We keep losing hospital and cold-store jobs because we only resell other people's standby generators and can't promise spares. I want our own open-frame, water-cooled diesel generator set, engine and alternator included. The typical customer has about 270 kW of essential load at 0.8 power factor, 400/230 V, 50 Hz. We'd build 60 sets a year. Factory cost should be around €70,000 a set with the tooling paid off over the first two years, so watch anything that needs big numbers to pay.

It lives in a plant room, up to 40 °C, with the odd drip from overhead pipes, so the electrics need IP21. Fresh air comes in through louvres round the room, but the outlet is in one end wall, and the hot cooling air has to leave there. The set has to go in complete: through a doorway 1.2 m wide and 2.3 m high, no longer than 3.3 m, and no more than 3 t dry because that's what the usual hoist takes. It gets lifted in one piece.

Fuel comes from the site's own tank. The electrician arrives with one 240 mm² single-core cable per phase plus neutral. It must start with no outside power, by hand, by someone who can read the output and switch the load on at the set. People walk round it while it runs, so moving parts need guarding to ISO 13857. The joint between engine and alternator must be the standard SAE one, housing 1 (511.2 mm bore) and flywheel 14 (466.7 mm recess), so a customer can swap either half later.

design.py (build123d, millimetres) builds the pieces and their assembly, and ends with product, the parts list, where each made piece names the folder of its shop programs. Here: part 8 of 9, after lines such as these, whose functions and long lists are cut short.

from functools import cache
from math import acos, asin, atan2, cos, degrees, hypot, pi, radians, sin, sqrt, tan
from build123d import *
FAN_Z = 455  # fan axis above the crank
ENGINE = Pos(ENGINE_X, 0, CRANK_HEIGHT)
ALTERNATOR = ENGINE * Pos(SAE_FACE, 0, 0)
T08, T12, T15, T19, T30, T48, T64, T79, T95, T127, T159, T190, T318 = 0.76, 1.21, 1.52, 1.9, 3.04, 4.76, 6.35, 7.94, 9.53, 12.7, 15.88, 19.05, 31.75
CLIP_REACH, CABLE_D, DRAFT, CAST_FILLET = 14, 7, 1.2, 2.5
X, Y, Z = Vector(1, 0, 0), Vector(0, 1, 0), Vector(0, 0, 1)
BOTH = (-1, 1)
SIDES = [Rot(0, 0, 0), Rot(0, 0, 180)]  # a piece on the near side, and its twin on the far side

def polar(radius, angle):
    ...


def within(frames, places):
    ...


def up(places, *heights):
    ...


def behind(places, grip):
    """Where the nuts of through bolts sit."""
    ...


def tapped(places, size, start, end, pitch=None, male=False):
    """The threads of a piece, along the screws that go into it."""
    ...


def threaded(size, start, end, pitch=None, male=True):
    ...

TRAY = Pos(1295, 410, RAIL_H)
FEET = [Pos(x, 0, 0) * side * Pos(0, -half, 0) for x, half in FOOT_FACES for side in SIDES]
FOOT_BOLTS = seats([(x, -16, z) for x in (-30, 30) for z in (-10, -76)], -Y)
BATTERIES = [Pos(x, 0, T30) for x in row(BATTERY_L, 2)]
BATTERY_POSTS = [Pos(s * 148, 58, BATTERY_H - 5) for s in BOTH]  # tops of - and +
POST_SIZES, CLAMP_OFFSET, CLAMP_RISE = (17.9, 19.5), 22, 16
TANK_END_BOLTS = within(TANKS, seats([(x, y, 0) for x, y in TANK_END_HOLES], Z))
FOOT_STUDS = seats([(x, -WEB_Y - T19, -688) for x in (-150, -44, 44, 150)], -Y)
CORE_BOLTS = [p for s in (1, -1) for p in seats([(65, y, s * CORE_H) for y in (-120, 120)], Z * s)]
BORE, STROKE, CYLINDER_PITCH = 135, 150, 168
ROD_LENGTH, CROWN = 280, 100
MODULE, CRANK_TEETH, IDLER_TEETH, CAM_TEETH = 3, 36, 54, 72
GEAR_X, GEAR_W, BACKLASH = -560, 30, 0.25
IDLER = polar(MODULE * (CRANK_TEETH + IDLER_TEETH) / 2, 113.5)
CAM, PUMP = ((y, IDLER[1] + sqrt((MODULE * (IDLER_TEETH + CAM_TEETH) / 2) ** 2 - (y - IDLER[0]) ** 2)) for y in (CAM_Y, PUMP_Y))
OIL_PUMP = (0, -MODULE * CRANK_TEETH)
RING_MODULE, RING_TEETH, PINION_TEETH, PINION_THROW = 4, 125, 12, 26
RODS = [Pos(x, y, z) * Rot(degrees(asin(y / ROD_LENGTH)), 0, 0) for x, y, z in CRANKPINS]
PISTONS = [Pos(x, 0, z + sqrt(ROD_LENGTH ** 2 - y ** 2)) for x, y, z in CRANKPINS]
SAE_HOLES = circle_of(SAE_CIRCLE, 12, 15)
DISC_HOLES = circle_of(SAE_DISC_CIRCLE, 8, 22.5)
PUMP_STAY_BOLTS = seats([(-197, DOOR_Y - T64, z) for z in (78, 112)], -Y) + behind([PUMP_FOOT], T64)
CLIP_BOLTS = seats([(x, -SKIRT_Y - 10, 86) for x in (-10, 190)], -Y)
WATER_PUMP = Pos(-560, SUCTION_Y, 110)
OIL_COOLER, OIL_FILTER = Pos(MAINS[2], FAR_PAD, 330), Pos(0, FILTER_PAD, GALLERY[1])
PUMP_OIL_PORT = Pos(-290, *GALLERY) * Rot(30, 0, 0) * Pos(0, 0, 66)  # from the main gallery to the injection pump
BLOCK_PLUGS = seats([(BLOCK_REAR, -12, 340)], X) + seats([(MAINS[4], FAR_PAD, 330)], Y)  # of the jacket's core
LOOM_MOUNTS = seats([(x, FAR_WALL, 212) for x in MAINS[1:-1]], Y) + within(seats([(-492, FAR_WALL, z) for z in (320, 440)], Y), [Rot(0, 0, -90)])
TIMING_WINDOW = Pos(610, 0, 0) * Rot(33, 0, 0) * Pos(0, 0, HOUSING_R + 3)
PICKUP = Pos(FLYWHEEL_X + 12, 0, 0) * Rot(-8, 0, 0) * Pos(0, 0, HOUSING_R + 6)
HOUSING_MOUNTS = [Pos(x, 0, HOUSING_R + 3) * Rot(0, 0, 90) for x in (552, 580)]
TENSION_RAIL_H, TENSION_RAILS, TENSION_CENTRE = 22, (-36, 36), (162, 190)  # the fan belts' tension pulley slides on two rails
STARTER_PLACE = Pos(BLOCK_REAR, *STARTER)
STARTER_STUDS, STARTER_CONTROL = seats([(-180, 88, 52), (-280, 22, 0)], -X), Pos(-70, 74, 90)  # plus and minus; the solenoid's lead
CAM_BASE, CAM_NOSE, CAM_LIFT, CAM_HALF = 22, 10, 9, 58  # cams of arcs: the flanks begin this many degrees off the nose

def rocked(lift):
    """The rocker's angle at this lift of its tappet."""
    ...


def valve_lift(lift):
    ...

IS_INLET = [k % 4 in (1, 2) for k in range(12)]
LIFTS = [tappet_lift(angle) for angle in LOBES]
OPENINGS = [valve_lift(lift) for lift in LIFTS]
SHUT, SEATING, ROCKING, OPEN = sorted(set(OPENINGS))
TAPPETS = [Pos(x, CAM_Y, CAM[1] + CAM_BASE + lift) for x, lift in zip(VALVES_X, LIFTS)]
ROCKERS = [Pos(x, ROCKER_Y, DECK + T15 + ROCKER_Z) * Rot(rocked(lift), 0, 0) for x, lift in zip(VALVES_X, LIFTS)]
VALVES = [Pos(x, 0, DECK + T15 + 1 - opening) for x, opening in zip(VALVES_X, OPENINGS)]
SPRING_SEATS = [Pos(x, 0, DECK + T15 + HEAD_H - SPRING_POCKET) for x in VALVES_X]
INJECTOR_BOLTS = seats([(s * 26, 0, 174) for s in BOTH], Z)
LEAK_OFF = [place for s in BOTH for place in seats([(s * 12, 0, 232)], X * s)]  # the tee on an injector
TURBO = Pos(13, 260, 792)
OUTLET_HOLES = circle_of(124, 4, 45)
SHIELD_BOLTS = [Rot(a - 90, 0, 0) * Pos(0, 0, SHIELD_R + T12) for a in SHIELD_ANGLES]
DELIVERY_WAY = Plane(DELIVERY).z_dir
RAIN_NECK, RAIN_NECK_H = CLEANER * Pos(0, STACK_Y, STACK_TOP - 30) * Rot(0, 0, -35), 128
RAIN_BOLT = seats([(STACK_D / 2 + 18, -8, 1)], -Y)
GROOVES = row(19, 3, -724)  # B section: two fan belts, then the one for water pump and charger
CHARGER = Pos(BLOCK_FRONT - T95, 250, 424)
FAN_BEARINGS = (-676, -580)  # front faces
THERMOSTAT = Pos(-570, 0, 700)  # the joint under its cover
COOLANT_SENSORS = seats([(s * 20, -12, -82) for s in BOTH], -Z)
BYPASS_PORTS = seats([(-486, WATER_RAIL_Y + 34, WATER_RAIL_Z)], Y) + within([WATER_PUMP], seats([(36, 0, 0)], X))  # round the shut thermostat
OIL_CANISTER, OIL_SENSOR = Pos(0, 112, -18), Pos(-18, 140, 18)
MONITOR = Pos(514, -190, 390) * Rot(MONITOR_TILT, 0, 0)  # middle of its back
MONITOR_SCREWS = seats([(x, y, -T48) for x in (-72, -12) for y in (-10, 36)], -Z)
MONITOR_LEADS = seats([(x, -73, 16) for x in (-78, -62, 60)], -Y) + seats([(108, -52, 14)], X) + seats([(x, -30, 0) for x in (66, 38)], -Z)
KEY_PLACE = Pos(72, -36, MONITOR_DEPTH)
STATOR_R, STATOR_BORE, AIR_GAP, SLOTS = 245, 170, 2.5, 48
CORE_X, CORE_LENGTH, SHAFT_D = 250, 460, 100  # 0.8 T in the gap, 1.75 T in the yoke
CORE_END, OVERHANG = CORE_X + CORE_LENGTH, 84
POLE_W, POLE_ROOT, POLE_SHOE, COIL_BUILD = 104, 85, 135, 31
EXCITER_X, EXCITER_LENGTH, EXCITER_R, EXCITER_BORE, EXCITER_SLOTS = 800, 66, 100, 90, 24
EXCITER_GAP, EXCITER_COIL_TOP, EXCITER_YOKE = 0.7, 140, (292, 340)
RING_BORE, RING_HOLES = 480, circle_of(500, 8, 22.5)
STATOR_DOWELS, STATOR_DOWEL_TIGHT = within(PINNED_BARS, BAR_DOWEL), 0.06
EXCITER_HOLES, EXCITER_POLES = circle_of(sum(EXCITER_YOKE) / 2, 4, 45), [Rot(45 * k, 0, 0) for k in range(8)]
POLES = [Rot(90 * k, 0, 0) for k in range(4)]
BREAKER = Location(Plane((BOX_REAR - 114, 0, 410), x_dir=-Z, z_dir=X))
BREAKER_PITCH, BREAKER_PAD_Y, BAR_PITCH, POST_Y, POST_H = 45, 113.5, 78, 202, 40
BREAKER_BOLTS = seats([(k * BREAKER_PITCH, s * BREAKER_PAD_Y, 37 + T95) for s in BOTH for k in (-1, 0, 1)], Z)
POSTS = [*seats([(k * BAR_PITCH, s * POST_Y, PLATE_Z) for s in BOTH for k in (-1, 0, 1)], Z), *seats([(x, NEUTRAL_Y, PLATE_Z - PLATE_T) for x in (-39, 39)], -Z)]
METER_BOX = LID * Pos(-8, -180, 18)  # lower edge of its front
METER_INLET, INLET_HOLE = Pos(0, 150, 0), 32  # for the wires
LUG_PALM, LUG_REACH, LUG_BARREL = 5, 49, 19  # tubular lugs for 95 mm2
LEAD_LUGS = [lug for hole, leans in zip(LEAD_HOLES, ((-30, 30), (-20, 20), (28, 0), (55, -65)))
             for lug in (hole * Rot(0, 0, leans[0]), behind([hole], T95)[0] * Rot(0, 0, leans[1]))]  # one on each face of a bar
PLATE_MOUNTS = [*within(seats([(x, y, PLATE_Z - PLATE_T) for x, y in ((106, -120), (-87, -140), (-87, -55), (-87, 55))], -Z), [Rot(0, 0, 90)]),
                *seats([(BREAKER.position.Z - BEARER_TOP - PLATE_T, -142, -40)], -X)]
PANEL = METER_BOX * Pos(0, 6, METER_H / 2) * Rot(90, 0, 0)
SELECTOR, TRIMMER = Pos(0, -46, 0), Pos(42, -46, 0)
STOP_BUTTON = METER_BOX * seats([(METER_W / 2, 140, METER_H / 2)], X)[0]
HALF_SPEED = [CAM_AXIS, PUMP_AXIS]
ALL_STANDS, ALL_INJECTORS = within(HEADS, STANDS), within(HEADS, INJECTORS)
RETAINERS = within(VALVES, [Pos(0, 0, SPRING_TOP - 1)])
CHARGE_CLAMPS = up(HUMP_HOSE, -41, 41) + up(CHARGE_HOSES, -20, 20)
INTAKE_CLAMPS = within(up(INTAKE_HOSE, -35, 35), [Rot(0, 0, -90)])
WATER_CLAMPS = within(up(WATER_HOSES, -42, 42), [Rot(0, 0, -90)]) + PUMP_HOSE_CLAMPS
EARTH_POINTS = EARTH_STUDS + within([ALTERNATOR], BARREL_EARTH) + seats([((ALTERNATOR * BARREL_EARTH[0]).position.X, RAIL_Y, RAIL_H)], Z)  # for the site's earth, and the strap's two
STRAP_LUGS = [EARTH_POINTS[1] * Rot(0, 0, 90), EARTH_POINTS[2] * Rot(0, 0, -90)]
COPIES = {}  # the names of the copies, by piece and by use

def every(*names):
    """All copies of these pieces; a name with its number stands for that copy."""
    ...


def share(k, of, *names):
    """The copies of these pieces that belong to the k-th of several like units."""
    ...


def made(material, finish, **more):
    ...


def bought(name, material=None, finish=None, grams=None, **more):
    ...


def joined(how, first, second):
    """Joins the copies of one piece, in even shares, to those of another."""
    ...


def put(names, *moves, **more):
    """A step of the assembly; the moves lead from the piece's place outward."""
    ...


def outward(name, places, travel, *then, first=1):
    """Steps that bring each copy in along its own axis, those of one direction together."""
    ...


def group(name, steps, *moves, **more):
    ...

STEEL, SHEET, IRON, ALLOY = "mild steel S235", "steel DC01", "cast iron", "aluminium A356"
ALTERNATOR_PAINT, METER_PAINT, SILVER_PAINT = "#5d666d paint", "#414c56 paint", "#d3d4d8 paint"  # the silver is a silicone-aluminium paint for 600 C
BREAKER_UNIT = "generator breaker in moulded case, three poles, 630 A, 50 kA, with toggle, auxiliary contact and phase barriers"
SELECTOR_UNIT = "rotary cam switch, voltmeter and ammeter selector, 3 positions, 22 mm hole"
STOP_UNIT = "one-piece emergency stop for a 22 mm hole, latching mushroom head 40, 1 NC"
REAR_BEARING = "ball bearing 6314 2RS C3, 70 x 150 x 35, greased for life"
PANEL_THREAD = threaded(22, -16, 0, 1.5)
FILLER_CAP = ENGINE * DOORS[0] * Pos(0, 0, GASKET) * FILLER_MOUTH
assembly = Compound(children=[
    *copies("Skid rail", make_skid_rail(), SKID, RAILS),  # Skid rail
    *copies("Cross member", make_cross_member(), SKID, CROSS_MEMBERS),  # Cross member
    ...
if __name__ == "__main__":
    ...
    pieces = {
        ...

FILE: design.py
        "Rear bearing outer ring": bought(REAR_BEARING, "bearing steel", "steel", 1750),
        "Bearing circlip": bought("external circlip DIN 471 70 x 2.5", "spring steel", "blackened steel", 23, flexible=True),
        "Bearing spring": bought("wave spring washer for a bearing seat of 150, 9 high when free", "spring steel", "blackened steel", 40),
        "Bearing O-ring": bought("ORING 149x3", "rubber FKM", "black rubber"),
        "End shield": made(IRON, ALTERNATOR_PAINT),
        "Rear cover": made(SHEET, ALTERNATOR_PAINT),
        # terminal box, breaker and meters
        "Box front": made(SHEET, ALTERNATOR_PAINT),
        "Box rear": made(SHEET, ALTERNATOR_PAINT),
        "Box side": made(SHEET, ALTERNATOR_PAINT),
        "Box cable side": made(SHEET, ALTERNATOR_PAINT),
        "Box lid": made(SHEET, ALTERNATOR_PAINT),
        "Cable box": made(SHEET, ALTERNATOR_PAINT),
        "Gland plate": made("aluminium 6061-T6", "aluminium"),
        "Load gland": bought("brass cable gland M36 x 1.5, cable 20 to 27 mm, IP68, with blanking disc", "brass", "nickel", 150, threads=threaded(36, -10, 0, 1.5)),
        "Terminal cover": made(SHEET, ALTERNATOR_PAINT),
        "Tapping screw": bought("TAPPING 4.8x13"),
        "Plate cleat": made(STEEL, ALTERNATOR_PAINT),
        "Lead grommet": bought("membrane grommet for a hole of 20", "rubber EPDM", "black rubber", 3),
        "Breaker bearer": made(STEEL, ALTERNATOR_PAINT),
        "Breaker plate": made(STEEL, "zinc steel"),
        "Breaker barrier": made("GPO-3 laminate", "red plastic"),
        "Breaker": bought(BREAKER_UNIT, "BMC", "dark grey plastic", 5500, threads=tapped(BREAKER_BOLTS, 10, T95, 28)),
        "Breaker handle": bought(BREAKER_UNIT, "BMC", "black plastic", 35),
        "Breaker screw": bought("ISO7045 M5x40 with thread lock"),
        "Outer busbar": made("copper ETP", "tin"),
        "Middle busbar": made("copper ETP", "tin"),
        "Neutral bar": made("copper ETP", "tin"),
        "Breaker terminal bolt": bought("hexagon bolt M10 x 25 with captive conical spring washer DIN 6908", "steel", "zinc steel", 33, threads=threaded(10, -22.5, 0)),
        "Busbar insulator": bought("busbar insulator 40 high, 30 across flats, M8", "BMC with brass inserts", "red plastic", 66, threads=tapped([Pos(0, 0, 15), Pos(0, 0, POST_H)], 8, 0, 15)),
        "Lead bolt": bought("hexagon bolt M12 x 40 with captive conical spring washer DIN 6908", "steel", "zinc steel", 64, threads=threaded(12, -37, 0)),
        "Terminal nut M12": bought("hexagon nut M12 with captive conical spring washer DIN 6908", "steel", "zinc steel", 27, threads=threaded(12, 0, 13.8, male=False)),
        "Fuse holder": bought("three-pole fuse holder 690 V with fuses 10x38 of 2 A", "PA6 V0", "light grey plastic", 190),
        "Screw M4x10": bought("ISO7045 M4x10 with thread lock"),
        "Plate tie mount": bought("snap-in cable tie mount for a hole of 6.5, heat-stabilised", "PA6 V0", "black plastic", 1),
        "Bonding stud": bought("weld stud M6 x 16", "steel", "copper", 4, threads=threaded(6, -16, 0)),
        "Current transformer": bought("current transformer 600/5, window 40.5 x 10.5, with bar clamp", "PC V0 with iron and copper", "black plastic", 350),
        "Regulator board": made("FR4", "green plastic"),
        "Board standoff": bought("STANDOFF M4x14"),
        "Meter buffer": bought("rubber buffer 25 x 18 with two M6 studs", "rubber NR", "black rubber", 22, threads=[*threaded(6, -30, -18), *threaded(6, 0, 12)]),
        "Meter hood": made(SHEET, METER_PAINT),
        "Meter floor": made(SHEET, METER_PAINT),
        "Meter grommet": bought("rubber sleeve grommet for two holes of 32, 18 apart", "rubber EPDM", "black rubber", 14),
        "Panel strip": made(STEEL, METER_PAINT),
        "Meter panel": made(SHEET, METER_PAINT),
        "Ammeter": bought("panel ammeter 80 x 80, 600/5 A, with spring clips", "PC V0", "white plastic", 200),
        "Frequency meter": bought("panel frequency meter 80 x 80, 45 to 55 Hz, with spring clips", "PC V0", "white plastic", 200),
        "Voltmeter": bought("panel voltmeter 80 x 80, 450 V, with spring clips", "PC V0", "white plastic", 200),
        "Red lamp": bought("red LED pilot light 230 V AC for a 22 mm hole", "PC", "red plastic", 20, threads=PANEL_THREAD),
        "Green lamp": bought("green LED pilot light 230 V AC for a 22 mm hole", "PC", "#10b080 plastic", 20, threads=PANEL_THREAD),
        "Phase selector": bought(SELECTOR_UNIT, "PA6", "#cfc9a0 plastic", 60, threads=PANEL_THREAD),
        "Selector knob": bought(SELECTOR_UNIT, "PA6", "black plastic", 10),
        "Selector block": bought("contact block of the cam switch, 12 terminals", "PA6 V0", "dark grey plastic", 120),
        "Voltage trimmer": bought("sealed panel trimmer 1 kilohm, 12 mm bush", "brass", "nickel", 25, threads=threaded(12, -12, 0, 1)),
        "Trimmer nut": bought("panel nut M12 x 1", "brass", "nickel", 3, threads=threaded(12, 0, 3, 1, False)),
        "Stop button": bought(STOP_UNIT, "PA6", "black plastic", 31, threads=PANEL_THREAD),
        "Stop button head": bought(STOP_UNIT, "PA6", "red plastic", 14),
        "Panel nut": bought("panel nut M22 x 1.5", "PA6", "grey plastic", 4, threads=threaded(22, 0, 6, 1.5, False)),
    }

    # ------------------------------------------------------------ what moves
    point = lambda place: (ENGINE * place).position
    joint = lambda name, kind, at, axis, on="frame", **more: {"name": name, "type": kind, "on": on, "moves": name, "at": at, "axis": axis, **more}
    control = lambda name, kind, place, **more: joint(name, kind, place.position, Plane(place).z_dir, **more)
    valve = [f"{'Inlet' if inlet else 'Exhaust'} valve-{k // 2 + 1}" for k, inlet in enumerate(IS_INLET)]
    spring_kind = {SHUT: "Valve spring", SEATING: "Seating valve spring", ROCKING: "Rocking valve spring", OPEN: "Open valve spring"}  # one spring, at four lengths
    spring = [f"{spring_kind[o]}-{OPENINGS[:k + 1].count(o)}" for k, o in enumerate(OPENINGS)]
    injection_pipes = [f"{n} injection pipe-1" for n in ("First", "Second", "Third", "Fourth", "Fifth", "Sixth")]

    bodies = {
        "frame": ["Skid rail-1"],
        "crank": every("Crankshaft", "Crank gear", "Crank gear key", "Pulley key", "Crank pulley", "Damper", "Damper bolt", "Nose washer", "Nose bolt",
                       "Flywheel", "Ring gear", "Flywheel bolt", "Flywheel dowel", "Coupling disc", "Disc bolt", "Clamp ring", "Hub bolt", "Coupling hub", "Hub key", "Rotor shaft",
                       "Rotor fan", "Rotor fan key", "Rotor core", "Rotor core key", "Field coil", "Damper bar", "Damper plate", "Rectifier disc", "Rectifier circlip", "Diode",
                       "Diode plate", "Diode plate screw", "Varistor", "Coil wedge", "Coil support", "Exciter armature", "Armature winding", "Rear bearing inner ring", "Bearing circlip"),
        "idler": every("Idler gear", "Idler bush"),
        "camshaft": ["Camshaft-1", *share(0, 2, "Half-speed gear", "Gear key", "Gear nut")],
        "injection pump": ["Injection pump shaft-1", *share(1, 2, "Half-speed gear", "Gear key", "Gear nut")],
        "oil pump": ["Oil pump gear-1"],
        "fan": every("Fan shaft", "Fan bearing inner ring", "Fan pulley", "Fan key", "Fan end washer", "Fan end bolt", "Fan", "Fan disc", "Fan bolt"),
        "tension pulley": ["Tension pulley-1"],
        "water pump": ["Water pump pulley-1"],
        "charger": ["Charger pulley-1"],
        "turbine": ["Turbocharger rotor-1"],
        "starter pinion": ["Starter pinion-1"],
        "start key": ["Start key-1"],
        "selector": ["Selector knob-1"],
        "breaker": ["Breaker handle-1"],
        "stop button": ["Stop button head-1"],
        "filler cap": ["Oil filler cap-1"],
    }
    joints = [
        joint("crank", "hinge", point(Pos()), X),
        *(joint(name, "hinge", point(Pos(GEAR_X, *centre)), X) for name, centre in (("idler", IDLER), ("camshaft", CAM), ("injection pump", PUMP), ("oil pump", OIL_PUMP))),
        joint("fan", "hinge", point(Pos(FAN_BEARINGS[0], 0, FAN_Z)), X),
        joint("tension pulley", "hinge", point(Pos(GROOVES[1], *TENSION_CENTRE)), X),
        joint("water pump", "hinge", point(WATER_PUMP), X),
        joint("charger", "hinge", point(CHARGER), X),
        joint("turbine", "hinge", point(TURBO), X, holds_by="load"),
        joint("starter pinion", "slide", point(STARTER_PLACE), X, range=[0, PINION_THROW]),
        control("start key", "hinge", ENGINE * MONITOR * KEY_PLACE, range=[-60, 0], holds_by=["Engine monitor-1", "Start key-1"]),
        control("selector", "hinge", ALTERNATOR * PANEL * SELECTOR, range=[-45, 45], holds_by=["Phase selector-1", "Selector knob-1"]),
        joint("breaker", "slide", (ALTERNATOR * BREAKER * Pos(0, 0, 105)).position, Y, range=[0, 24], holds_by=["Breaker-1", "Breaker handle-1"]),
        control("stop button", "slide", ALTERNATOR * STOP_BUTTON, range=[-5, 0], holds_by=["Stop button-1", "Stop button head-1"]),
        control("filler cap", "screw", FILLER_CAP, pitch=3, range=[0, 1620], comes_out=True),
    ]
    loops, followers, springs = [], [], []
    for k in range(6):
        rod, piston, low = f"rod {k + 1}", f"piston {k + 1}", ROD_LENGTH - STROKE / 2 - PISTONS[k].position.Z
        bodies[rod] = share(k, 6, "Connecting rod", "Rod cap", "Rod bolt", "Rod shell", "Small-end bush")
        bodies[piston] = share(k, 6, "Piston", "Ring carrier", "Piston pin", "Pin circlip", "Piston ring", "Oil-control ring")
        joints += [joint(rod, "hinge", point(RODS[k]), X, "crank"), joint(piston, "slide", point(PISTONS[k]), Z, range=[low, low + STROKE])]
        loops.append({"between": [rod, piston], "at": point(PISTONS[k]), "axis": X})
    for k in range(12):
        tappet, rocker, poppet = (f"{name} {k + 1}" for name in ("tappet", "rocker", "valve"))
        bodies[tappet] = share(k, 12, "Tappet", "Pushrod")
        bodies[rocker] = share(k, 12, "Rocker", "Adjuster")
        bodies[poppet] = [valve[k], *share(k, 12, "Spring retainer", "Valve collet")]
        joints += [joint(tappet, "slide", point(TAPPETS[k]), Z, range=[-LIFTS[k], CAM_LIFT - LIFTS[k]]),
                   joint(rocker, "hinge", point(ROCKERS[k]), X, range=[-rocked(LIFTS[k]), rocked(CAM_LIFT) - rocked(LIFTS[k])]),
                   joint(poppet, "slide", point(VALVES[k]), Z, range=[OPENINGS[k] - valve_lift(CAM_LIFT), OPENINGS[k]])]
        followers += [{"joint": tappet, "between": [f"Tappet-{k + 1}", "Camshaft-1"], "toward": -1},
                      {"joint": rocker, "between": [f"Adjuster-{k + 1}", f"Pushrod-{k + 1}"], "toward": -1},
                      {"joint": poppet, "between": [valve[k], f"Rocker-{k + 1}"], "toward": 1}]
        springs.append({"copy": spring[k], "from": ["frame", point(SPRING_SEATS[k])], "to": [poppet, point(RETAINERS[k])]})
    couples = [
        {"follows": "idler", "drive": "crank", "ratio": -CRANK_TEETH / IDLER_TEETH, "between": ["Idler gear-1", "Crank gear-1"]},
        {"follows": "camshaft", "drive": "idler", "ratio": -IDLER_TEETH / CAM_TEETH, "between": ["Half-speed gear-1", "Idler gear-1"]},
        {"follows": "injection pump", "drive": "idler", "ratio": -IDLER_TEETH / CAM_TEETH, "between": ["Half-speed gear-2", "Idler gear-1"]},
        {"follows": "oil pump", "drive": "crank", "ratio": -1, "between": ["Oil pump gear-1", "Crank gear-1"]},
        {"follows": "fan", "drive": "crank", "between": ["Fan pulley-1", "Crank pulley-1"], "belt": "Fan belt-1"},
        {"follows": "tension pulley", "drive": "crank", "between": ["Tension pulley-1", "Crank pulley-1"], "belt": "Fan belt-2"},
        {"follows": "water pump", "drive": "crank", "between": ["Water pump pulley-1", "Crank pulley-1"], "belt": "Water pump belt-1"},
        {"follows": "charger", "drive": "crank", "between": ["Charger pulley-1", "Crank pulley-1"], "belt": "Water pump belt-1"},
    ]

    # ------------------------------------------------------------ what is joined without threads
    welds = [  # MIG fillets; TIG on stainless and aluminium; studs by arc
        ("Cross member", "Skid rail-1"), ("Cross member", "Skid rail-2"), ("End member", "Skid rail-1"), ("End member", "Skid rail-2"),
        *((f"Pedestal-{k + 1}", f"Cross member-{k // 2 + 1}") for k in range(4)), ("Pedestal cap", "Pedestal"), ("Pedestal cleat", "Pedestal"),
        ("Stool leg", "Skid rail"), ("Stool leg", "Radiator stool"), ("Radiator stud", "Radiator stool"), ("Earth stud-1", "Skid rail-2"), ("Earth stud-3", "Skid rail-2"),
        ("Skid lifting lug", "End member"), ("Stay cleat", "Skid rail-2"), ("Battery tray", "Skid rail-2"),
        ("Top tank", "Tank flange-1"), ("Bottom tank", "Tank flange-2"), ("Top tank end", "Top tank"), ("Bottom tank end", "Bottom tank"),
        ("Top tank end", "Tank flange-1"), ("Bottom tank end", "Tank flange-2"), ("Tank neck-1", "Top tank"), ("Tank neck-2", "Bottom tank"), ("Drain socket", "Bottom tank"),
        *((f"Foot stud-{k + 1}", ("Bottom tank end-1", "Cooler side-1", "Cooler side-2", "Bottom tank end-2")[k // 2]) for k in range(8)),
        ("Cooler outlet tank", "Charge cooler core"), ("Cooler inlet tank", "Charge cooler core"), ("Fan ring", "Fan shroud"),
        ("Fan screen", "Fan guard"), ("Cooler cleat", "Cooler side"),
        ("Oil strainer", "Oil pickup"), ("Pickup stay", "Oil pickup"), ("Exhaust flange", "Exhaust elbow"), ("Exhaust elbow", "Silencer end-1"), ("Silencer end", "Silencer shell"),
        ("Silencer baffle", "Silencer shell"), ("Silencer outlet", "Silencer end-2"),
        ("Charge stub", "Charge elbow-1"), ("Hot charge stub", "Charge elbow-2"), ("Charge elbow-1", "Charge riser"), ("Beaded elbow-1", "Charge riser"),
        ("Charge elbow-2", "Hot charge riser"), ("Charge elbow-3", "Hot charge riser"),
        ("Hot charge pipe", "Charge elbow-3"), ("Hot charge pipe", "Beaded elbow-2"), ("Intake pipe", "Intake elbow"), ("Intake elbow", "Cleaner back"),
        ("Element spigot", "Cleaner back"), ("Cleaner back", "Cleaner shell"), ("Cleaner stack", "Cleaner shell"), ("Cleaner saddle", "Cleaner shell"), ("Cleaner saddle", "Cleaner bracket"),
        ("Rain cap", "Rain cap neck"), ("Barrel ring", "Barrel"), ("Stator bar", "Barrel"), ("Pinned stator bar", "Barrel"), ("Foot web", "Barrel"), ("Foot bar", "Foot web-1"),
        ("Foot bar", "Foot web-2"), ("Alternator lug", "Barrel"), ("Earth stud-2", "Barrel"), ("Bonding stud-1", "Box front"), ("Bonding stud-2", "Meter floor"),
        ("Bonding stud-3", "Meter panel"), ("Breaker bearer", "Barrel"), ("Box front", "Barrel"), ("Box rear", "Barrel"),
        *((side, end) for side in ("Box side", "Box cable side") for end in ("Box front", "Box rear")), ("Meter floor", "Meter hood"), ("Panel strip", "Meter hood"),
        ("Cable box", "Box cable side"), ("Cable box", "Box rear"), ("Plate cleat-1", "Box side"), ("Plate cleat-2", "Box cable side")]
    presses = [
        ("Guard clinch nut", "Fan guard"), ("Small-end bush", "Connecting rod"), ("Idler bush", "Idler gear"), ("Cam bush", "Cylinder block"),
        ("Front oil seal", "Timing cover"), ("Rear oil seal", "Flywheel housing"), ("Ring gear", "Flywheel"),
        ("Valve guide", "Cylinder head"), ("Rocker shaft", "Rocker stand"), ("Fan bearing inner ring", "Fan shaft"), ("Fan bearing outer ring", "Fan bracket"),
        ("Stator dowel", "Barrel"), ("Stator dowel", "Pinned stator bar"), ("Stator dowel", "Stator core"),
        ("Rotor core", "Rotor shaft"), ("Rotor fan", "Rotor shaft"), ("Coupling hub", "Rotor shaft"), ("Rectifier disc", "Rotor shaft"),
        ("Exciter armature", "Rotor shaft"), ("Rear bearing inner ring", "Rotor shaft"), ("Rear bearing outer ring", "Bearing O-ring"), ("Board standoff", "Breaker plate"),
        ("Selector block", "Phase selector"),
        ("Thermostat", "Water manifold"), ("Air element", "Element spigot"), ("Inlet seat ring", "Cylinder head"), ("Exhaust seat ring", "Cylinder head"),
        *((f"Core plug-{k + 1}", f"Cylinder head-{k // 2 + 1}" if k < 6 else "Cylinder block") for k in range(8)), ("Flywheel dowel", "Crankshaft"),
        *((name, "Cylinder block") for name in ("Cam plug", "Head dowel", "Housing dowel", "Timing cover dowel")),
        ("Leak-off cap", "Injector-6"), ("Bypass hose", "Bypass nipple"),
        *((mount, "Cylinder block" if k < len(LOOM_MOUNTS) else "Flywheel housing") for k, mount in enumerate(every("Tie mount"))),
        *((f"Lid clinch nut-{k + 1}", ("Box side", "Box cable side")[k % 2]) for k in range(4))]
    snaps = [*((f"Piston ring-{2 * k + n}", f"{seat}-{k + 1}") for k in range(6) for n, seat in ((1, "Ring carrier"), (2, "Piston"))),
             ("Oil-control ring", "Piston"), ("Ammeter", "Meter panel"), ("Frequency meter", "Meter panel"), ("Voltmeter", "Meter panel"),
             ("Plate tie mount", "Breaker plate"), ("Hose mount", "Radiator side-2")]
    hose_ends = {  # each hose, and the two ends that it is pushed onto
        "Hump hose-1": ("Beaded elbow-1", "Inlet manifold"), "Charge hose-1": ("Charge stub-1", "Cooler outlet tank"), "Charge hose-2": ("Hot charge stub", "Cooler inlet tank"),
        "Charge hose-3": ("Beaded elbow-2", "Turbocharger"), "Intake hose-1": ("Intake pipe-1", "Turbocharger"), "Water hose-1": ("Top water pipe-1", "Tank neck-1"),
        "Water hose-2": ("Suction pipe-1", "Tank neck-2"), "Water hose-3": ("Top water pipe-1", "Thermostat cover"), "Water hose-4": ("Suction pipe-1", "Water pump"),
        "Pump hose-1": ("Water pump-1", "Oil cooler")}
    hose_clamps = every("Charge clamp", "Intake clamp", "Water clamp")
    presses += [(hose, neck) for hose, necks in hose_ends.items() for neck in necks]
    clamps = [
        ("Oil line clamp", "Turbo feed pipe"), ("Oil line clamp", "Turbo drain pipe"),
        *((clamp, list(hose_ends)[k // 2]) for k, clamp in enumerate(hose_clamps)),
        ("Minus clamp", "Battery"), ("Plus clamp", "Battery"), ("Bypass clamp", "Bypass hose"),
        ("Cleaner clamp", "Cleaner lid"), ("Cleaner clamp", "Cleaner shell"), ("Rain cap clamp", "Rain cap neck"), ("Rain cap clamp", "Cleaner stack"),
        ("Pipe clip", injection_pipes[5]), ("Current transformer-1", "Outer busbar-2"), ("Current transformer-2", "Middle busbar-2"), ("Current transformer-3", "Outer busbar-4")]
    unions = [  # cutting-ring unions
        *((line, end) for line in ("Feed pipe", "Supply pipe") for end in ("Injection pump", "Fuel filter head")),
        ("Oil pickup", "Oil pump"), ("Oil delivery pipe", "Oil pump"), ("Oil delivery pipe", "Delivery pipe union"),
        ("Oil cooler pipe", "Cooler pipe union"), ("Oil cooler pipe", "Oil cooler"), ("Oil filter pipe", "Oil cooler"), ("Oil filter pipe", "Oil filter head"),
        ("Turbo feed pipe", "Oil filter head"), ("Turbo feed pipe", "Turbo feed union"), ("Turbo drain pipe", "Drain pipe union")]
    varnish = [("Stator winding", "Stator core"), ("Field coil", "Rotor core"), ("Coil wedge", "Field coil"), ("Coil support", "Rotor core"),
               ("Armature winding", "Exciter armature"), ("Exciter coil", "Exciter field core")]
    torch_brazed = [("Filler neck", "Top tank"), ("Damper bar", "Damper plate-1"), ("Damper bar", "Damper plate-2")]
    joins = [join for how, pairs in (("weld", welds), ("press", presses), ("snap", snaps), ("clamp", clamps), ("crimp", unions), ("glue", [*varnish, ("Battery pad", "Battery strap"), ("Rating plate", "Barrel")]),
                                     ("solder", torch_brazed), ("overmould", [("Piston", "Ring carrier")]), ("rests", [("Pushrod", "Tappet")])) for pair in pairs for join in joined(how, *pair)]

    # ------------------------------------------------------------ order of assembly
    pick = lambda name, *numbers: [COPIES[name][n - 1] for n in numbers]
    pair = lambda name, way: [put(f"{name}-1", -way), put(f"{name}-2", way)]
    sideways = lambda name, *moves: [put(share(k, 2, name), *moves, Y * 150 * s) for k, s in enumerate(BOTH)]

    skid = [
        put("Skid rail-1"), put(["Cross member", "End member"], Y * 80), put("Skid rail-2", Y * 80), put(["Pedestal", "Stool leg", "Battery tray"], Z * 50), put("Radiator stool", Z * 50),
        put("Pedestal cleat", Z * 220), put(["Pedestal cap", "Radiator stud", "Earth stud-3", "Stay cleat"], Z * 50), put("Earth stud-1", Y * 80),
        *(put(share(k, 2, "Skid lifting lug"), -X * 60 * s) for k, s in enumerate(BOTH)),
        put(["Radiator pad", "Engine pad", *share(0, 2, "Alternator pad")], Z * 250), put(share(1, 2, "Alternator pad"), Z * 250)]

    cooling_pack = [
        put("Radiator core"), *pair("Radiator side", Y * 80), *pair("Tank gasket", -Z * 30),
        *group("top tank", [put("Tank flange-1"), put("Top tank", Z * 30), *pair("Top tank end", Y * 60), put("Tank neck-1", X * 40), put("Filler neck", Z * 30)], Z * 50),
        *group("bottom tank", [put("Tank flange-2"), put("Bottom tank", -Z * 30), *pair("Bottom tank end", Y * 60), put(["Tank neck-2", "Drain socket"], X * 40),
                               put(pick("Foot stud", 1, 2), -Y * 50), put(pick("Foot stud", 7, 8), Y * 50)], -Z * 50),
        *outward("Tank end bolt", TANK_END_BOLTS, 180),
        *(put(share(k, 4, "Tank side bolt"), Z * z, X * x) for k, (z, x) in enumerate(((24, -60), (24, 130), (-24, -60), (-24, 130)))),
        *(put(share(k, 4, "Tank end nut"), Z * z, Y * y) for k, (z, y) in enumerate(((-20, -60), (-20, 60), (20, 60), (20, -60)))),
        *group("charge cooler", [
            put("Charge cooler core"), put("Cooler outlet tank", -Y * 250), put("Cooler inlet tank", Y * 250),
            *group("near cooler side", [put("Cooler side-1"), put(pick("Foot stud", 3, 4), -Y * 50), put("Cooler cleat-1", Y * 50)], X * 2, -Y * 120),
            *group("far cooler side", [put("Cooler side-2"), put(pick("Foot stud", 5, 6), Y * 50), put("Cooler cleat-2", -Y * 50)], X * 2, Y * 120),
            put("Cooler cleat bolt", X * 110)], X * 220),
        *sideways("Frame bolt", X * 30), *sideways("Frame nut", -X * 30), *pair("Radiator foot", Y * 80), *outward("Foot nut", within(SIDES, FOOT_STUDS), 100),
        *group("shroud", [put("Fan shroud"), put("Fan ring", X * 60)], X * 200), *outward("Core bolt", CORE_BOLTS, 160),
        put(["Near lifting lug", "Far lifting lug"], Z * 200), put("Lug bolt", Z * 220), *sideways("Lug nut", -Z * 25),
        put("Core guard", -X * 40), put("Core guard bolt", -X * 50), *sideways("Core guard nut", X * 30), put("Pressure cap", Z * 40), put("Drain cock", X * 220), put("Hose mount", Y * 60)]

    def piston_and_rod(k):
        down = -Plane(RODS[k]).z_dir
        steps = [put(f"Connecting rod-{k + 1}"), put(f"Small-end bush-{k + 1}", X * 70), put(f"Rod shell-{2 * k + 1}", down * 70),
                 *group(f"piston {k + 1}", [put(f"Ring carrier-{k + 1}"), put(f"Piston-{k + 1}", Z * 170)], Z * 130),
                 put(f"Piston pin-{k + 1}", X * 140), put(f"Pin circlip-{2 * k + 1}", X * 30), put(f"Pin circlip-{2 * k + 2}", -X * 30),
                 *(put(ring, Z * 60) for ring in share(k, 6, "Piston ring", "Oil-control ring")[::-1])]
        return group(f"piston and rod {k + 1}", steps, -Z * 700)

    def rod_cap(k):
        down = -Plane(RODS[k]).z_dir
        return [put(name, down * 70, -Z * 250) for name in (f"Rod shell-{2 * k + 2}", f"Rod cap-{k + 1}", share(k, 6, "Rod bolt"))]

    def head_with_valves(k):
        return group(f"head {k + 1}", [put(f"Cylinder head-{k + 1}"), put([*share(k, 3, "Valve guide"), *share(k, 4, "Core plug")], Z * 90),
                                       put(share(k, 3, "Inlet seat ring", "Exhaust seat ring"), -Z * 30), put(valve[4 * k:4 * k + 4], -Z * 220), put(spring[4 * k:4 * k + 4], Z * 90),
                                       put(share(k, 3, "Spring retainer"), Z * 50),
                                       *(put(share(k, 3, "Valve collet")[n::2], Y * 3 * s, Z * 50, aside={name: -Z * 16 for name in share(k, 3, "Spring retainer")})
                                         for n, s in enumerate(BOTH))], Z * 300)

    def rocker_gear(k):
        steps = [put(f"Rocker stand-{k + 1}"), put(f"Rocker shaft-{k + 1}", X * 90)]
        for n, s in zip((2 * k + 1, 2 * k + 2), BOTH):
            steps += [put(f"Rocker-{n}", X * 50 * s), put(f"Rocker circlip-{n}", X * 20 * s)]
        return group(f"rocker gear {k + 1}", [*steps, *outward("Adjuster", ROCKERS[2 * k:2 * k + 2], 50, first=2 * k + 1)], Z * 150)

    def injection_line(k):
        return group(f"injection line {k + 1}", [put(share(k, 6, "Injection pipe nut")), put(injection_pipes[k], Z * 30)], Z * 12, -Y * 260)

    short_engine = [
        put("Cylinder block"), put(["Gallery plug", "Tappet gallery plug", "Delivery pipe union", "Timing cover dowel"], -X * 150), *outward("Core plug", BLOCK_PLUGS, 90, first=7),
        put(["Housing dowel", "Cam plug"], X * 40), put(["Head dowel", "Oil return union"], Z * 320), put("Cooler pipe union", Y * 60),
        put("Cam bush-1", -X * 200), put(pick("Cam bush", 2, 3, 4), -X * 60, Y * 1.5, -Z * 460),
        *(step for k in range(6) for step in group(f"liner {k + 1}", [put(f"Cylinder liner-{k + 1}"), put(f"Liner seal-{k + 7}", -Z * 30), put(f"Liner seal-{k + 1}", -Z * 30)], Z * 300)),
        *(step for k in range(6) for step in piston_and_rod(k)), put("Piston cooling jet", -Z * 16, X * 6, -Z * 400),
        put(["Upper main shell", "Upper thrust shell"], -Z * 300),
        *group("crankshaft", [put("Crankshaft"), put("Crank gear key", Z * 120), put("Crank gear", -X * 220), put("Pulley key", Z * 120), put("Flywheel dowel", X * 40)], -Z * 360,
               aside={copy: Z * 20 for k in range(1, 5) for copy in [*bodies[f"piston {k + 1}"], *share(k, 6, "Connecting rod", "Small-end bush"), f"Rod shell-{2 * k + 1}"]}),
        put(["Lower main shell", "Lower thrust shell"], -Z * 230), put("Main cap", -Z * 230), put("Main bolt", -Z * 260),
        *(step for k in range(6) for step in rod_cap(k)),
        put("Camshaft", -X * 1280), put("Cam thrust plate", -X * 230), put("Thrust plate bolt", -X * 240),
        *outward("Oil nipple", [PUMP_OIL_PORT], 30, -Y * 250), put(["Injection pump", "Injection pump shaft"], X * 100, -Y * 200),
        put("Injection pump bolt-1", X * 37, Y * 8, Z * 320), put(pick("Injection pump bolt", 2, 3), X * 37, -Y * 200),
        put("Pump stay", -Y * 200), *outward("Pump stay bolt", PUMP_STAY_BOLTS, 30, -Y * 200), *outward("Gear key", HALF_SPEED, 12, -X * 220),
        put("Half-speed gear", -X * 220), put("Gear nut", -X * 200), put("Idler thrust washer", -X * 230),
        *group("idler", [put("Idler gear"), put("Idler bush", -X * 50)], -X * 220), put("Idler stub", -X * 230), put("Idler bolt", -X * 250), put("Gear case gasket", -X * 120),
        *group("timing cover", [put("Timing cover"), put(["Front oil seal", "Access plug"], -X * 40), put(["Oil pump", "Oil pump gear"], X * 30), put("Oil pump bolt", -X * 50),
                                put("Oil delivery pipe", Y * 220)], -X * 220),
        put("Timing cover bolt", -X * 130), *group("oil pickup", [put("Oil pickup"), put("Oil strainer", -Z * 40), put("Pickup stay", Y * 100)], X * 24, -Z * 130),
        put("Pickup stay bolt", -Z * 30, -Y * 40, -Z * 270),
        *group("flywheel housing", [put("Flywheel housing"), put("Rear oil seal", X * 180)], X * 60), put("Housing bolt", X * 200),
        put("Sump bridge", -Z * 200), put("Bridge bolt", X * 200),
        *group("flywheel", [put("Flywheel"), put("Ring gear", -X * 50)], X * 150), put("Flywheel bolt", X * 170),
        put("Sump gasket", -Z * 200), put("Sump", -Z * 200), put("Sump bolt", -Z * 220),
        put("Inspection gasket", -Y * 200), put(["Filler cover", "Inspection cover"], -Y * 200), put("Inspection bolt", -Y * 38, X * 20, -Y * 180),
        put(["Drain plug", "Oil temperature sensor", "Dipstick", "Cable clip"], -Y * 220), put("Cable clip bolt", -Y * 220),
        put(pick("Engine foot", 1, 3), -Y * 200), put(pick("Engine foot", 2, 4), Y * 200), *outward("Foot bolt", within(FEET, FOOT_BOLTS), 200),
        put("Eye bolt", Z * 340), *outward("Timing window plate", [TIMING_WINDOW], 200), *outward("Timing window bolt", [TIMING_WINDOW] * 2, 200),
        *outward("Tie mount", LOOM_MOUNTS + HOUSING_MOUNTS, 220), put("Fuse box", Y * 200), put("Fuse box screw", Y * 200),
        *outward("Speed pickup", [PICKUP], 220), put(["Starter", "Starter pinion"], -X * 40, Y * 220), put("Starter bolt", -X * 400, Y * 220)]

    top_end = [
        put("Tappet", Z * 250), put("Head gasket", Z * 50), *(step for k in range(3) for step in head_with_valves(k)), put("Head bolt", Z * 250), put("Pushrod", Z * 440),
        *(step for k in range(6) for step in rocker_gear(k)), put(["Stand bolt", "Cover stud"], Z * 150),
        *outward("Injector", ALL_INJECTORS, 320), *outward("Injector bolt", within(ALL_INJECTORS, INJECTOR_BOLTS), 180),
        put("Rocker cover gasket", Z * 170), put("Rocker cover", Z * 170), put("Cover nut", Z * 40), put("Engine lifting plate", -Y * 260), put("Lifting plate bolt", -Y * 280),
        put("Fuel filter head", -Y * 260), put("Fuel filter bolt", -Y * 30, Z * 20, -Y * 250), put("Fuel filter", -Z * 20, -Y * 200), put("Water bowl", -Z * 12, -Y * 200),
        put("Inlet gasket", -Y * 260), *(step for k in range(6)[::-1] for step in injection_line(k)), put("Pipe clip", -Y * 260),
        put("Supply pipe", Z * 430), put("Feed pipe", Z * 15, -Y * 120),
        put("Leak-off cap", X * 120), put("Inlet manifold", -Y * 280),
        *(put(every("Inlet bolt")[k::2], -Y * 26, Z * z, -Y * 240) for k, z in enumerate((94, 36))),
        put(["Water gasket", "Exhaust gasket", "Oil cooler O-ring", "Oil filter O-ring"], Y * 260),
        *group("water manifold", [put("Water manifold"), put("Coolant sensor", -Z * 110), put("Bypass nipple-1", Y * 40), put("Thermostat", Z * 60), put("Thermostat gasket", Z * 30),
                                  put("Thermostat cover", Z * 30), put("Thermostat bolt", Z * 120)], Z * 230),
        put("Water manifold bolt", Y * 280), put("Exhaust manifold", Y * 260), put("Exhaust bolt", Y * 34, -Z * 70, Y * 250),
        *group("oil units", [put("Oil filter head"), put("Oil pressure sensor", Z * 40), put("Oil filter pipe", Z * 40),
                             put("Oil cooler", Z * 60), put("Oil cooler pipe", -Z * 40)], Y * 240),
        *(put(f"Oil unit bolt-{k + 1}", Y * 35.5, Z * 30 * s, Y * 220) for k, s in enumerate(BOTH)), put(pick("Oil unit bolt", 3, 4), Y * 260),
        put("Oil filter", -Z * 20, Y * 200), put("Turbo drain pipe", Z * 18, X * 4, Y * 250), put("Turbo feed pipe", Z * 10, Y * 120), put("Oil line clamp", Z * 360),
        put("Turbine gasket", Z * 20, -X * 150, Z * 150),
        *group("turbocharger", [put(["Turbocharger", "Turbocharger rotor"]), put(["Turbo feed union", "Turbo drain union"], -Z * 110)], Z * 170),
        put("Turbocharger bolt", -Z * 32, Y * 200),
        put("Heat shield", -X * 140, Z * 120), *outward("Heat shield bolt", SHIELD_BOLTS, 100)]

    accessories = [
        put(["Water pump", "Water pump pulley"], Y * 200), put("Water pump bolt", Y * 220), put("Bypass nipple-2", X * 20, Y * 150),
        *outward("Bypass clamp", BYPASS_PORTS, 40, Y * 150), put("Bypass hose", in_place="threaded"),
        *group("charger", [put("Charger bracket"), put(["Charger", "Charger pulley"], -X * 30), put("Charger bolt", X * 40)], -X * 230), put("Charger bracket bolt", -X * 240),
        *group("crank pulley", [put("Crank pulley"), put("Damper", X * 150), put("Damper bolt", X * 160)], -X * 190), put("Nose washer", -X * 40), put("Nose bolt", -X * 90),
        *group("fan bracket", [put("Fan bracket"), put("Jack screw", Z * 22, Y * 80)], -X * 260), put("Fan bracket bolt", -X * 280),
        *group("fan shaft", [put("Fan shaft"), *(put(share(k, 2, "Fan bearing inner ring", "Fan bearing outer ring"), X * 110 * s) for k, s in enumerate(BOTH))], -X * 220),
        put("Fan circlip", -X * 100), put("Fan key", Z * 12, -X * 80), put("Fan pulley", -X * 100), put("Fan end washer", -X * 120), put("Fan end bolt", -X * 150),
        put("Tension plate", -X * 140), put(["Tension plate bolt", "Tension spindle", "Tension pulley"], -X * 140),
        put(["Water pump belt", "Fan belt"], in_place="wound"), put(["Fan", "Fan disc"], -X * 50), put("Fan bolt", -X * 80),
        *group("monitor", [put("Monitor bracket"), put(["Engine monitor", "Start key"], Plane(MONITOR).z_dir * 60),
                            *outward("Monitor screw", within([MONITOR], MONITOR_SCREWS), 14, -X * 120)], -Y * 260),
        put("Monitor bracket bolt", -Y * 280), *outward("Oil filler cap", [FILLER_CAP], 30, -Y * 120)]

    rotor = [
        put("Rotor core"), put("Damper bar", X * 450), *pair("Damper plate", X * 20), put("Field coil", in_place="wound"), put("Coil support", X * 540),
        *(put(every("Coil wedge")[k::2], X * 220 * s) for k, s in enumerate(BOTH)), *group("keyed shaft", [put("Rotor shaft"), put("Rotor core key", Z * 30)], -X * 760),
        *group("exciter armature", [put("Exciter armature"), put("Armature winding", in_place="wound")], X * 220),
        *group("rectifier", [put("Rectifier disc"), put("Diode plate", X * 20), put(["Diode", "Diode plate screw", "Varistor"], X * 40)], X * 120), put("Rectifier circlip", X * 120),
        put(["Rear bearing inner ring", "Rear bearing outer ring"], X * 60), put("Bearing circlip", X * 30),
        put("Rotor fan key", Z * 150), put("Rotor fan", -X * 200), put("Hub key", Z * 220), put("Coupling hub", -X * 100),
        *(put(disc, -X * 30) for disc in every("Coupling disc")), put("Clamp ring", -X * 30), put("Hub bolt", -X * 50)]
    radial = lambda name, spots, first: [put(COPIES[name][k], first, Vector(0, *spot).normalized() * 70) for k, spot in enumerate(spots)]

    alternator = [
        put("Barrel"), put("Barrel ring", -X * 40), put(["Stator bar", "Pinned stator bar"], X * 770), put("Foot web", -Z * 90), put("Foot bar", -Z * 30),
        put(["Alternator lug", "Breaker bearer", "Box front", "Box rear"], Z * 200), put("Box side", -Y * 80), put(["Box cable side", "Earth stud-2"], Y * 80),
        put("Bonding stud-1", X * 30, Z * 100), put(pick("Bonding nut", 1), X * 30, Z * 100),
        *(put(f"Lid clinch nut-{k + 1}", -Z * 10, Y * 50 * (-1) ** k, Z * 50) for k in range(4)), put("Lead grommet", -X * 360),
        put("Cable box", Y * 220), *(put(f"Plate cleat-{k + 1}", -Y * 40 * s, Z * 50) for k, s in enumerate(BOTH)), put("Rating plate", -Y * 100),
        *group("stator", [put("Stator core"), put("Stator winding", in_place="wound")], X * 760), *outward("Stator dowel", STATOR_DOWELS, 50, Z * 300),
        put("Adaptor", -X * 30), *radial("Barrel bolt", RING_HOLES, -X * 50),
        *group("rotor", rotor, -X * 1020),
        *group("end shield", [put("Exciter field core"), put("Exciter coil", in_place="wound"), put("End shield", X * 40), put(["Exciter bolt", "Bearing spring"], -X * 160),
                              put("Bearing O-ring", in_place="opened")], X * 160),
        put("End shield bolt", X * 80), put("Rear cover", X * 20), put("Rear cover bolt", X * 30)]
    switchgear = [
        put("Breaker plate"), put("Board standoff", X * 30), put("Breaker barrier", X * 20), put(["Breaker", "Breaker handle"], X * 20), put("Breaker screw", X * 160),
        *outward("Busbar insulator", within([BREAKER], POSTS), 150), *outward("Insulator bolt", within([BREAKER], behind(POSTS, 0)), 160),
        *(step for k, bar in enumerate(("Outer busbar-2", "Middle busbar-2", "Outer busbar-4"))
          for step in group(f"line bar {k + 1}", [put(bar), put(f"Current transformer-{k + 1}", -Y * 120)], X * 150)),
        put(["Outer busbar-1", "Middle busbar-1", "Outer busbar-3"], X * 110), put("Neutral bar", -X * 30), put("Breaker terminal bolt", X * 130),
        *outward("Busbar bolt", within([BREAKER], POSTS), 130), *outward("Plate tie mount", within([BREAKER], PLATE_MOUNTS), 30, -X * 60),
        put(["Regulator board", "Fuse holder"], -X * 60), put(["Board screw", "Fuse holder screw"], -X * 80)]
    connections = [
        *(step for k, rise, back in ((2, 216, 4), (1, 138, 11), (0, 52, 16)) for step in (
            put(f"Lead lug-{2 * k + 2}", -X * 2, -Y * 4, Z * rise, Y * back, Z * 120), put(f"Lead lug-{2 * k + 1}", X * 10, Y * 15, Z * 320),
            put(f"Lead bolt-{k + 1}", X * 180), put(f"Lead nut-{k + 1}", -X * 60, Z * 300))),
        put("Lead lug-7", -X * 30, Z * 220), put("Lead lug-8", -Y * 45, Z * 220), put("Lead bolt-4", -X * 45, Z * 200), put("Lead nut-4", X * 18, -Y * 45, Z * 200)]
    meter_panel = [put("Meter panel"), put("Bonding stud-3", Y * 30), put(pick("Bonding nut", 3), Y * 30),
                   put(["Ammeter", "Frequency meter", "Voltmeter", "Red lamp", "Green lamp", "Voltage trimmer"], -Y * 70),
                   put(["Phase selector", "Selector knob"], -Y * 90), put([*pick("Panel nut", 1, 2, 3), "Trimmer nut"], Y * 70), put("Selector block", Y * 60)]
    meter_box = [
        put("Meter hood"), put("Panel strip", -Y * 30), *group("meter floor", [put("Meter floor"), put("Bonding stud-2", Z * 30), put(pick("Bonding nut", 2), Z * 30)], -Z * 200),
        put(["Stop button", "Stop button head"], X * 60), put("Panel nut-4", -X * 60, -Y * 180),
        put(["Meter buffer", "Meter grommet"], -Z * 30), put(share(1, 2, "Buffer nut"), Z * 20, -Y * 220), put("Box lid", -Z * 30),
        put(share(0, 2, "Buffer nut"), -Z * 30)]

    def clamp_on(hose, end):
        """Slips a clamp over the hose's neck (0) or its pipe (1); the hose is worked in under both once the pipe is in place."""
        k = 2 * list(hose_ends).index(hose) + end
        way = Plane((CHARGE_CLAMPS + INTAKE_CLAMPS + WATER_CLAMPS)[k]).z_dir
        return put(hose_clamps[k], way * (-70 if end and hose != "Pump hose-1" else 70))

    suction = [clamp_on("Water hose-2", 0), *group("suction pipe", [put("Suction pipe"), clamp_on("Water hose-2", 1), clamp_on("Water hose-4", 1)], -Y * 150, X * 170, Z * 1500),
               put("Water hose-2", in_place="threaded")]
    pipework = [
        *(clamp_on(hose, 0) for hose in hose_ends if hose not in pick("Water hose", 2, 4)), clamp_on("Pump hose-1", 1),
        *group("top water pipe", [put("Top water pipe"), clamp_on("Water hose-1", 1), clamp_on("Water hose-3", 1)], Z * 450),
        *group("cold charge pipe", [put("Charge riser"), put("Charge elbow-1", Z * 30), put("Beaded elbow-1", -Z * 30), put("Charge stub", -X * 30),
                                    clamp_on("Hump hose-1", 1), clamp_on("Charge hose-1", 1)], Z * 720),
        *group("hot charge pipe", [put("Hot charge riser"), put("Charge elbow-2", -Z * 30), put("Charge elbow-3", Z * 30), put("Hot charge stub", -X * 30), put("Hot charge pipe", X * 30),
                                   put("Beaded elbow-2", X * 30), put("Riser U-bolt", -Y * 110), clamp_on("Charge hose-2", 1), clamp_on("Charge hose-3", 1)],
               DELIVERY_WAY * 10, X * 6, Y * 6, X * 10, Y * 250),
        put(["Hump hose", "Charge hose", *pick("Water hose", 1, 3, 4), "Pump hose"], in_place="threaded"),
        put("Riser saddle", Y * 60), put("Riser stay", Y * 60), put(["U-bolt nut", "Stay bolt"], Y * 60),
        put("Outlet gasket", -X * 20, Z * 250),
        *group("silencer", [put("Silencer shell"), put("Silencer baffle-1", -Z * 220), put("Silencer baffle-2", Z * 200), *pair("Silencer end", Z * 20), put("Silencer outlet", Z * 520),
                            put("Exhaust elbow", -Z * 110), put("Exhaust flange", X * 30)], -X * 20, Z * 520),
        *(put(pick("Exhaust flange bolt", k + 1), -X * 22, Y * (60 if spot[0] > 0 else -60), Z * 900) for k, spot in enumerate(OUTLET_HOLES)),
        *group("air cleaner", [put("Cleaner back"), put("Element spigot", -Y * 20), put("Cleaner shell", -Y * 50), put("Intake elbow", Y * 20), put("Intake pipe", -X * 60),
                               put("Cleaner stack", Z * 40), put("Cleaner saddle", -Z * 60), put("Cleaner bracket", -Z * 20), clamp_on("Intake hose-1", 1)], X * 10, Z * 1150),
        put("Cleaner bolt", X * 120, -Z * 30, Y * 650), put("Intake hose", in_place="threaded"), put("Air element", -Y * 720), put("Cleaner clamp", -Y * 280), put("Cleaner lid", -Y * 280),
        *group("rain cap", [put("Rain cap neck"), put("Rain cap", Z * 70), put("Rain cap clamp", -Z * 40), *outward("Rain cap bolt", within([RAIN_NECK], RAIN_BOLT), 200),
                            *outward("Rain cap nut", within([RAIN_NECK], behind(RAIN_BOLT, 0)), 200)], Z * 540)]

    guards = [
        *(step for k, s in enumerate(BOTH) for step in group(f"fan guard {k + 1}", [put(f"Fan guard-{k + 1}"), put(f"Fan screen-{k + 1}", -X * 120), put(share(k, 2, "Guard clinch nut"), -X * 120)], Y * 560 * s)),
        *sideways("Guard bolt", X * 30), *sideways("Guard nut", -X * 30)]

    order = [
        *skid, *group("cooling pack", cooling_pack, Z * 150), *sideways("Radiator nut", Z * 45),
        *suction, *group("engine", [*short_engine, *top_end, *accessories, clamp_on("Water hose-4", 0)], X * 77, Z * 1650),
        *(put(share(k, 4, f"Hold-down {name}"), Z * z, Y * 280 * BOTH[k % 2]) for name, z in (("bolt", 71), ("nut", -30)) for k in range(4)),
        *group("alternator", alternator, X * 50, Z * 1600), *radial("Adaptor bolt", SAE_HOLES, X * 42), *radial("Disc bolt", DISC_HOLES, X * 78),
        put("Alternator bolt", -Z * 100), put("Alternator nut", Z * 25, X * 60),
        put("Outlet screen", in_place="wound"), put("Screen spacer", Y * 280), put("Screen bolt", Z * 30, Y * 280), put("Screen nut", -Z * 20, Y * 280),
        *group("switchgear", switchgear, Z * 3, -X * 26, Z * 280), put("Breaker plate bolt", Z * 300), put("Ear bolt", -X * 30, Z * 60), *connections,
        put("Terminal cover", X * 100), put("Terminal cover screw", X * 100), put("Gland plate", Y * 100), put("Load gland", Y * 100),
        put("Gland plate bolt", -Y * 20, X * 350),
        *group("meter box", meter_box, Z * 60), put("Lid screw", Z * 250),
        *group("meter panel", meter_panel, -Y * 400), put("Panel screw", -Y * 400),
        *guards, *pipework, put("Belt guard", -Y * 300), put("Far belt guard", Y * 420),
        *(put(pick("Belt guard bolt", k + 1), X * 14, -Y * 32 * s, Z * z, Y * 400 * s) for k, (s, z) in enumerate(((-1, -90), (-1, 90), (1, 560), (1, 100)))),
        put("Top belt guard", Z * 70, Y * 860), put("Top guard screw-1", Z * 30, -Y * 300), put("Top guard screw-2", Z * 30, Y * 200),
        *(put(battery, Z * 40, Y * 250) for battery in every("Battery")), *outward("Strap lug", STRAP_LUGS, 80), *outward("Earth nut", EARTH_POINTS, 80),
        put(["Minus clamp", "Plus clamp"], Z * 40, Y * 120), put("Starter lug", -X * 30, Y * 200), put("Starter nut", -X * 30, Y * 200),
        *group("battery strap", [put("Battery strap"), put("Battery pad", -Z * 220)], Z * 30, Y * 220), put("Strap bolt", Z * 60, Y * 200), put("Strap nut", -Z * 30)]

    # ------------------------------------------------------------ wiring and small hoses
    # Supplies
    #   400/230 V, 50 Hz, 540 A: stator, line bars through the current transformers, breaker, load bars; star point on the neutral bar.
    #   58 V, 2 A from a stator tap: regulator board, fused 3.15 A, which gives the exciter field 2.5 A; its armature gives the poles 50 A through six diodes.
    #   The coils of each field lie in series, and neighbours are wound in opposite senses, so that north and south alternate.
    #   400/230 V through three fuses of 2 A: selector, voltmeter, frequency meter and lamps. 5 A from the transformers: selector and ammeter.
    #   24 V: two batteries in series, kept up by the charger with 35 A through a fuse of 40 A; the monitor has one of 15 A. The engine is the return.
    # Loads and inputs
    #   Starter, 600 A for 10 s on 70 mm2 from the batteries; its solenoid, 12 A on 2.5 mm2 from the start key.
    #   Governor actuator, 5 A on 2 x 1.5 from the monitor; without current it shuts the fuel off.
    #   Stop button, 5 A on 1.5 mm2, in series with the actuator's supply.
    #   Speed pickup, oil temperature, oil pressure and coolant senders: inputs of the monitor on 0.75 mm2.
    end = lambda copy, by, place, **more: {"on": copy, "by": by, "at": place.position, "out": Plane(place).z_dir, "row": Plane(place).x_dir, **more}
    at_monitor = lambda k: end("Engine monitor-1", "lead", ENGINE * MONITOR * MONITOR_LEADS[k])
    at_injector = lambda k, side: end(f"Injector-{k + 1}", "fitting", ENGINE * ALL_INJECTORS[k] * LEAK_OFF[side])
    via = lambda *spots: [point(Pos(spot)) for spot in spots]
    hose = lambda name, a, b, *way, of="fuel": {"name": name, "ends": {"a": a, "b": b}, "runs": [{"via": ["a", *way, "b"], "cover": "grey braid"}],
                                                "cables": [{"kind": f"grey NBR {of} hose", "d": 5, "from": "a", "to": "b"}]}

    def two_core(name, k, unit, section, diameter, amps, way, **holds):
        cores = [[f"{name} +", "1", "1", "brown", amps], [f"{name} -", "2", "2", "blue", amps]]
        return {"name": name, "ends": {"monitor": at_monitor(k), "unit": unit}, "holds": holds, "runs": [["monitor", *way, "unit"]],
                "cables": [{"kind": f"2x{section} cable", "d": diameter, "from": "monitor", "to": "unit", "cores": cores}]}

    post = lambda k, pole: end(f"{('Minus', 'Plus')[pole]} clamp-{k + 1}", "lead", TRAY * BATTERIES[k] * BATTERY_POSTS[pole] * Pos(-BOTH[pole] * CLAMP_OFFSET, 0, CLAMP_RISE))
    stud = lambda k: {**lug(f"Starter lug-{k + 1}", "Starter-1", ENGINE * STARTER_PLACE * STARTER_STUDS[k]), "mm2": 70}
    battery_lead = lambda net, colour, a, b, *way: {"name": f"Battery lead {net}", "ends": {"a": a, "b": b}, "runs": [["a", *way, "b"]],
                                                    "wires": [[net, "a.1", "b.1", f"70 mm2 {colour} flex", 35]]}
    clips = {f"clip{k + 1}": {"by": f"Cable clip-{k + 1}", "at": point(place * Pos(0, -CLIP_REACH, CABLE_D / 2)), "along": X} for k, place in enumerate(CLIP_BOLTS)}
    meter_inlet = ALTERNATOR * METER_BOX * METER_INLET
    mounts = up(LOOM_MOUNTS + HOUSING_MOUNTS, 9.5)
    ties = lambda *numbers: {f"tie{n}": {"tie": f"Tie mount-{n}", "at": point(mounts[n - 1]), "along": Plane(mounts[n - 1]).x_dir} for n in numbers}
    senders = {"oil": ("Oil pressure sensor-1", OIL_FILTER * OIL_SENSOR * Pos(0, 0, 48)),
               **{name: (f"Coolant sensor-{k + 1}", THERMOSTAT * COOLANT_SENSORS[k] * Pos(0, 0, 30)) for k, name in enumerate(("gauge", "alarm"))}}

    # in the alternator's frame; angles run from +y over +z
    inside = lambda *spots: [(ALTERNATOR * Pos(spot)).position for spot in spots]
    orbit = lambda x, radius, angle: (x, *polar(radius, angle))
    tip = lambda copy, by, spot, out, **more: {"on": copy, "by": by, "at": inside(spot)[0], "out": Vector(out).normalized(), **more}
    loose = lambda spot, along: {"at": inside(spot)[0], "along": Vector(along).normalized()}
    taped = lambda copy, spot, along: {"by": "tape", "on": copy, **loose(spot, along)}
    single = lambda name, wire, amps, after, a, b, length, *spots, **more: {
        "name": name, "after": after, "ends": {"a": a, "b": b}, "runs": [{"via": ["a", length, *inside(*spots), "b"], **more}], "wires": [[name.upper(), "a.1", "b.1", wire, amps]]}
    spun = lambda place, *spot: (place * Pos(spot)).position

    winding_end, winding_r = CORE_END + OVERHANG, STATOR_BORE + 50
    lug = lambda name, stud, place: end(stud, "ring M12", place * Pos(LUG_REACH, 0, LUG_BARREL / 2 + 0.5) * Rot(0, 90, 0), drawn=name, mm2=95, amps=300)
    from_face = lambda angle: tip("Stator winding-1", "lead", orbit(winding_end, winding_r - 24, angle), X)
    from_rim = lambda angle, **more: tip("Stator winding-1", "lead", orbit(740, winding_r, angle), orbit(0, 1, angle), **more)
    leads = [  # in the order of their lugs: name, start, length and way
        ("W2", from_face(98), 492, (872, -273, 400), (866, -273, 320), (866, -250, 255), (870, -180, 222), (868, -85, 195)),
        ("W1", from_face(122), 420, (846, -270, 380), (846, -262, 262), (846, -180, 222)),
        ("V2", from_face(88), 430, (890, -260, 320), (902, -245, 270), (894, -170, 235), (888, -60, 205)),
        ("V1", from_face(114), 350, (830, -256, 300), (832, -190, 246), (836, -130, 222)),
        ("U2", from_face(80), 322, (874, -185, 243), (874, -70, 228), (855, 15, 205)),
        ("U1", from_face(106), 265, (850, -195, 246), (852, -110, 228)),
        ("N1", from_rim(60), 205), ("N2", from_rim(68), 210, (748, 102, 300))]
    stator_leads = [single(name, f"95 mm2 {'black' if k < 6 else 'blue'} silicone", 270, COPIES["Lead nut"][-1],
                           lug(COPIES["Lead lug"][k], f"Lead bolt-{k // 2 + 1}", ALTERNATOR * BREAKER * LEAD_LUGS[k]), *way, cover="sleeve")
                    for k, (name, *way) in enumerate(leads)]

    nose = (COIL_BUILD + 4) * sqrt(0.5)  # the middle of a field coil's rounded corner
    field_end = lambda k, s: tip(f"Field coil-{k % 4 + 1}", "solder", spun(POLES[k % 4], CORE_X - nose, s * (POLE_W / 2 - 4 + nose), 104), spun(POLES[k % 4], -1, s, 0))
    exciter_end = lambda k, s: tip(f"Exciter coil-{k + 1}", "lead", spun(EXCITER_POLES[k], EXCITER_X - 11, s * 20, EXCITER_COIL_TOP), spun(EXCITER_POLES[k], 0, 0, 1))
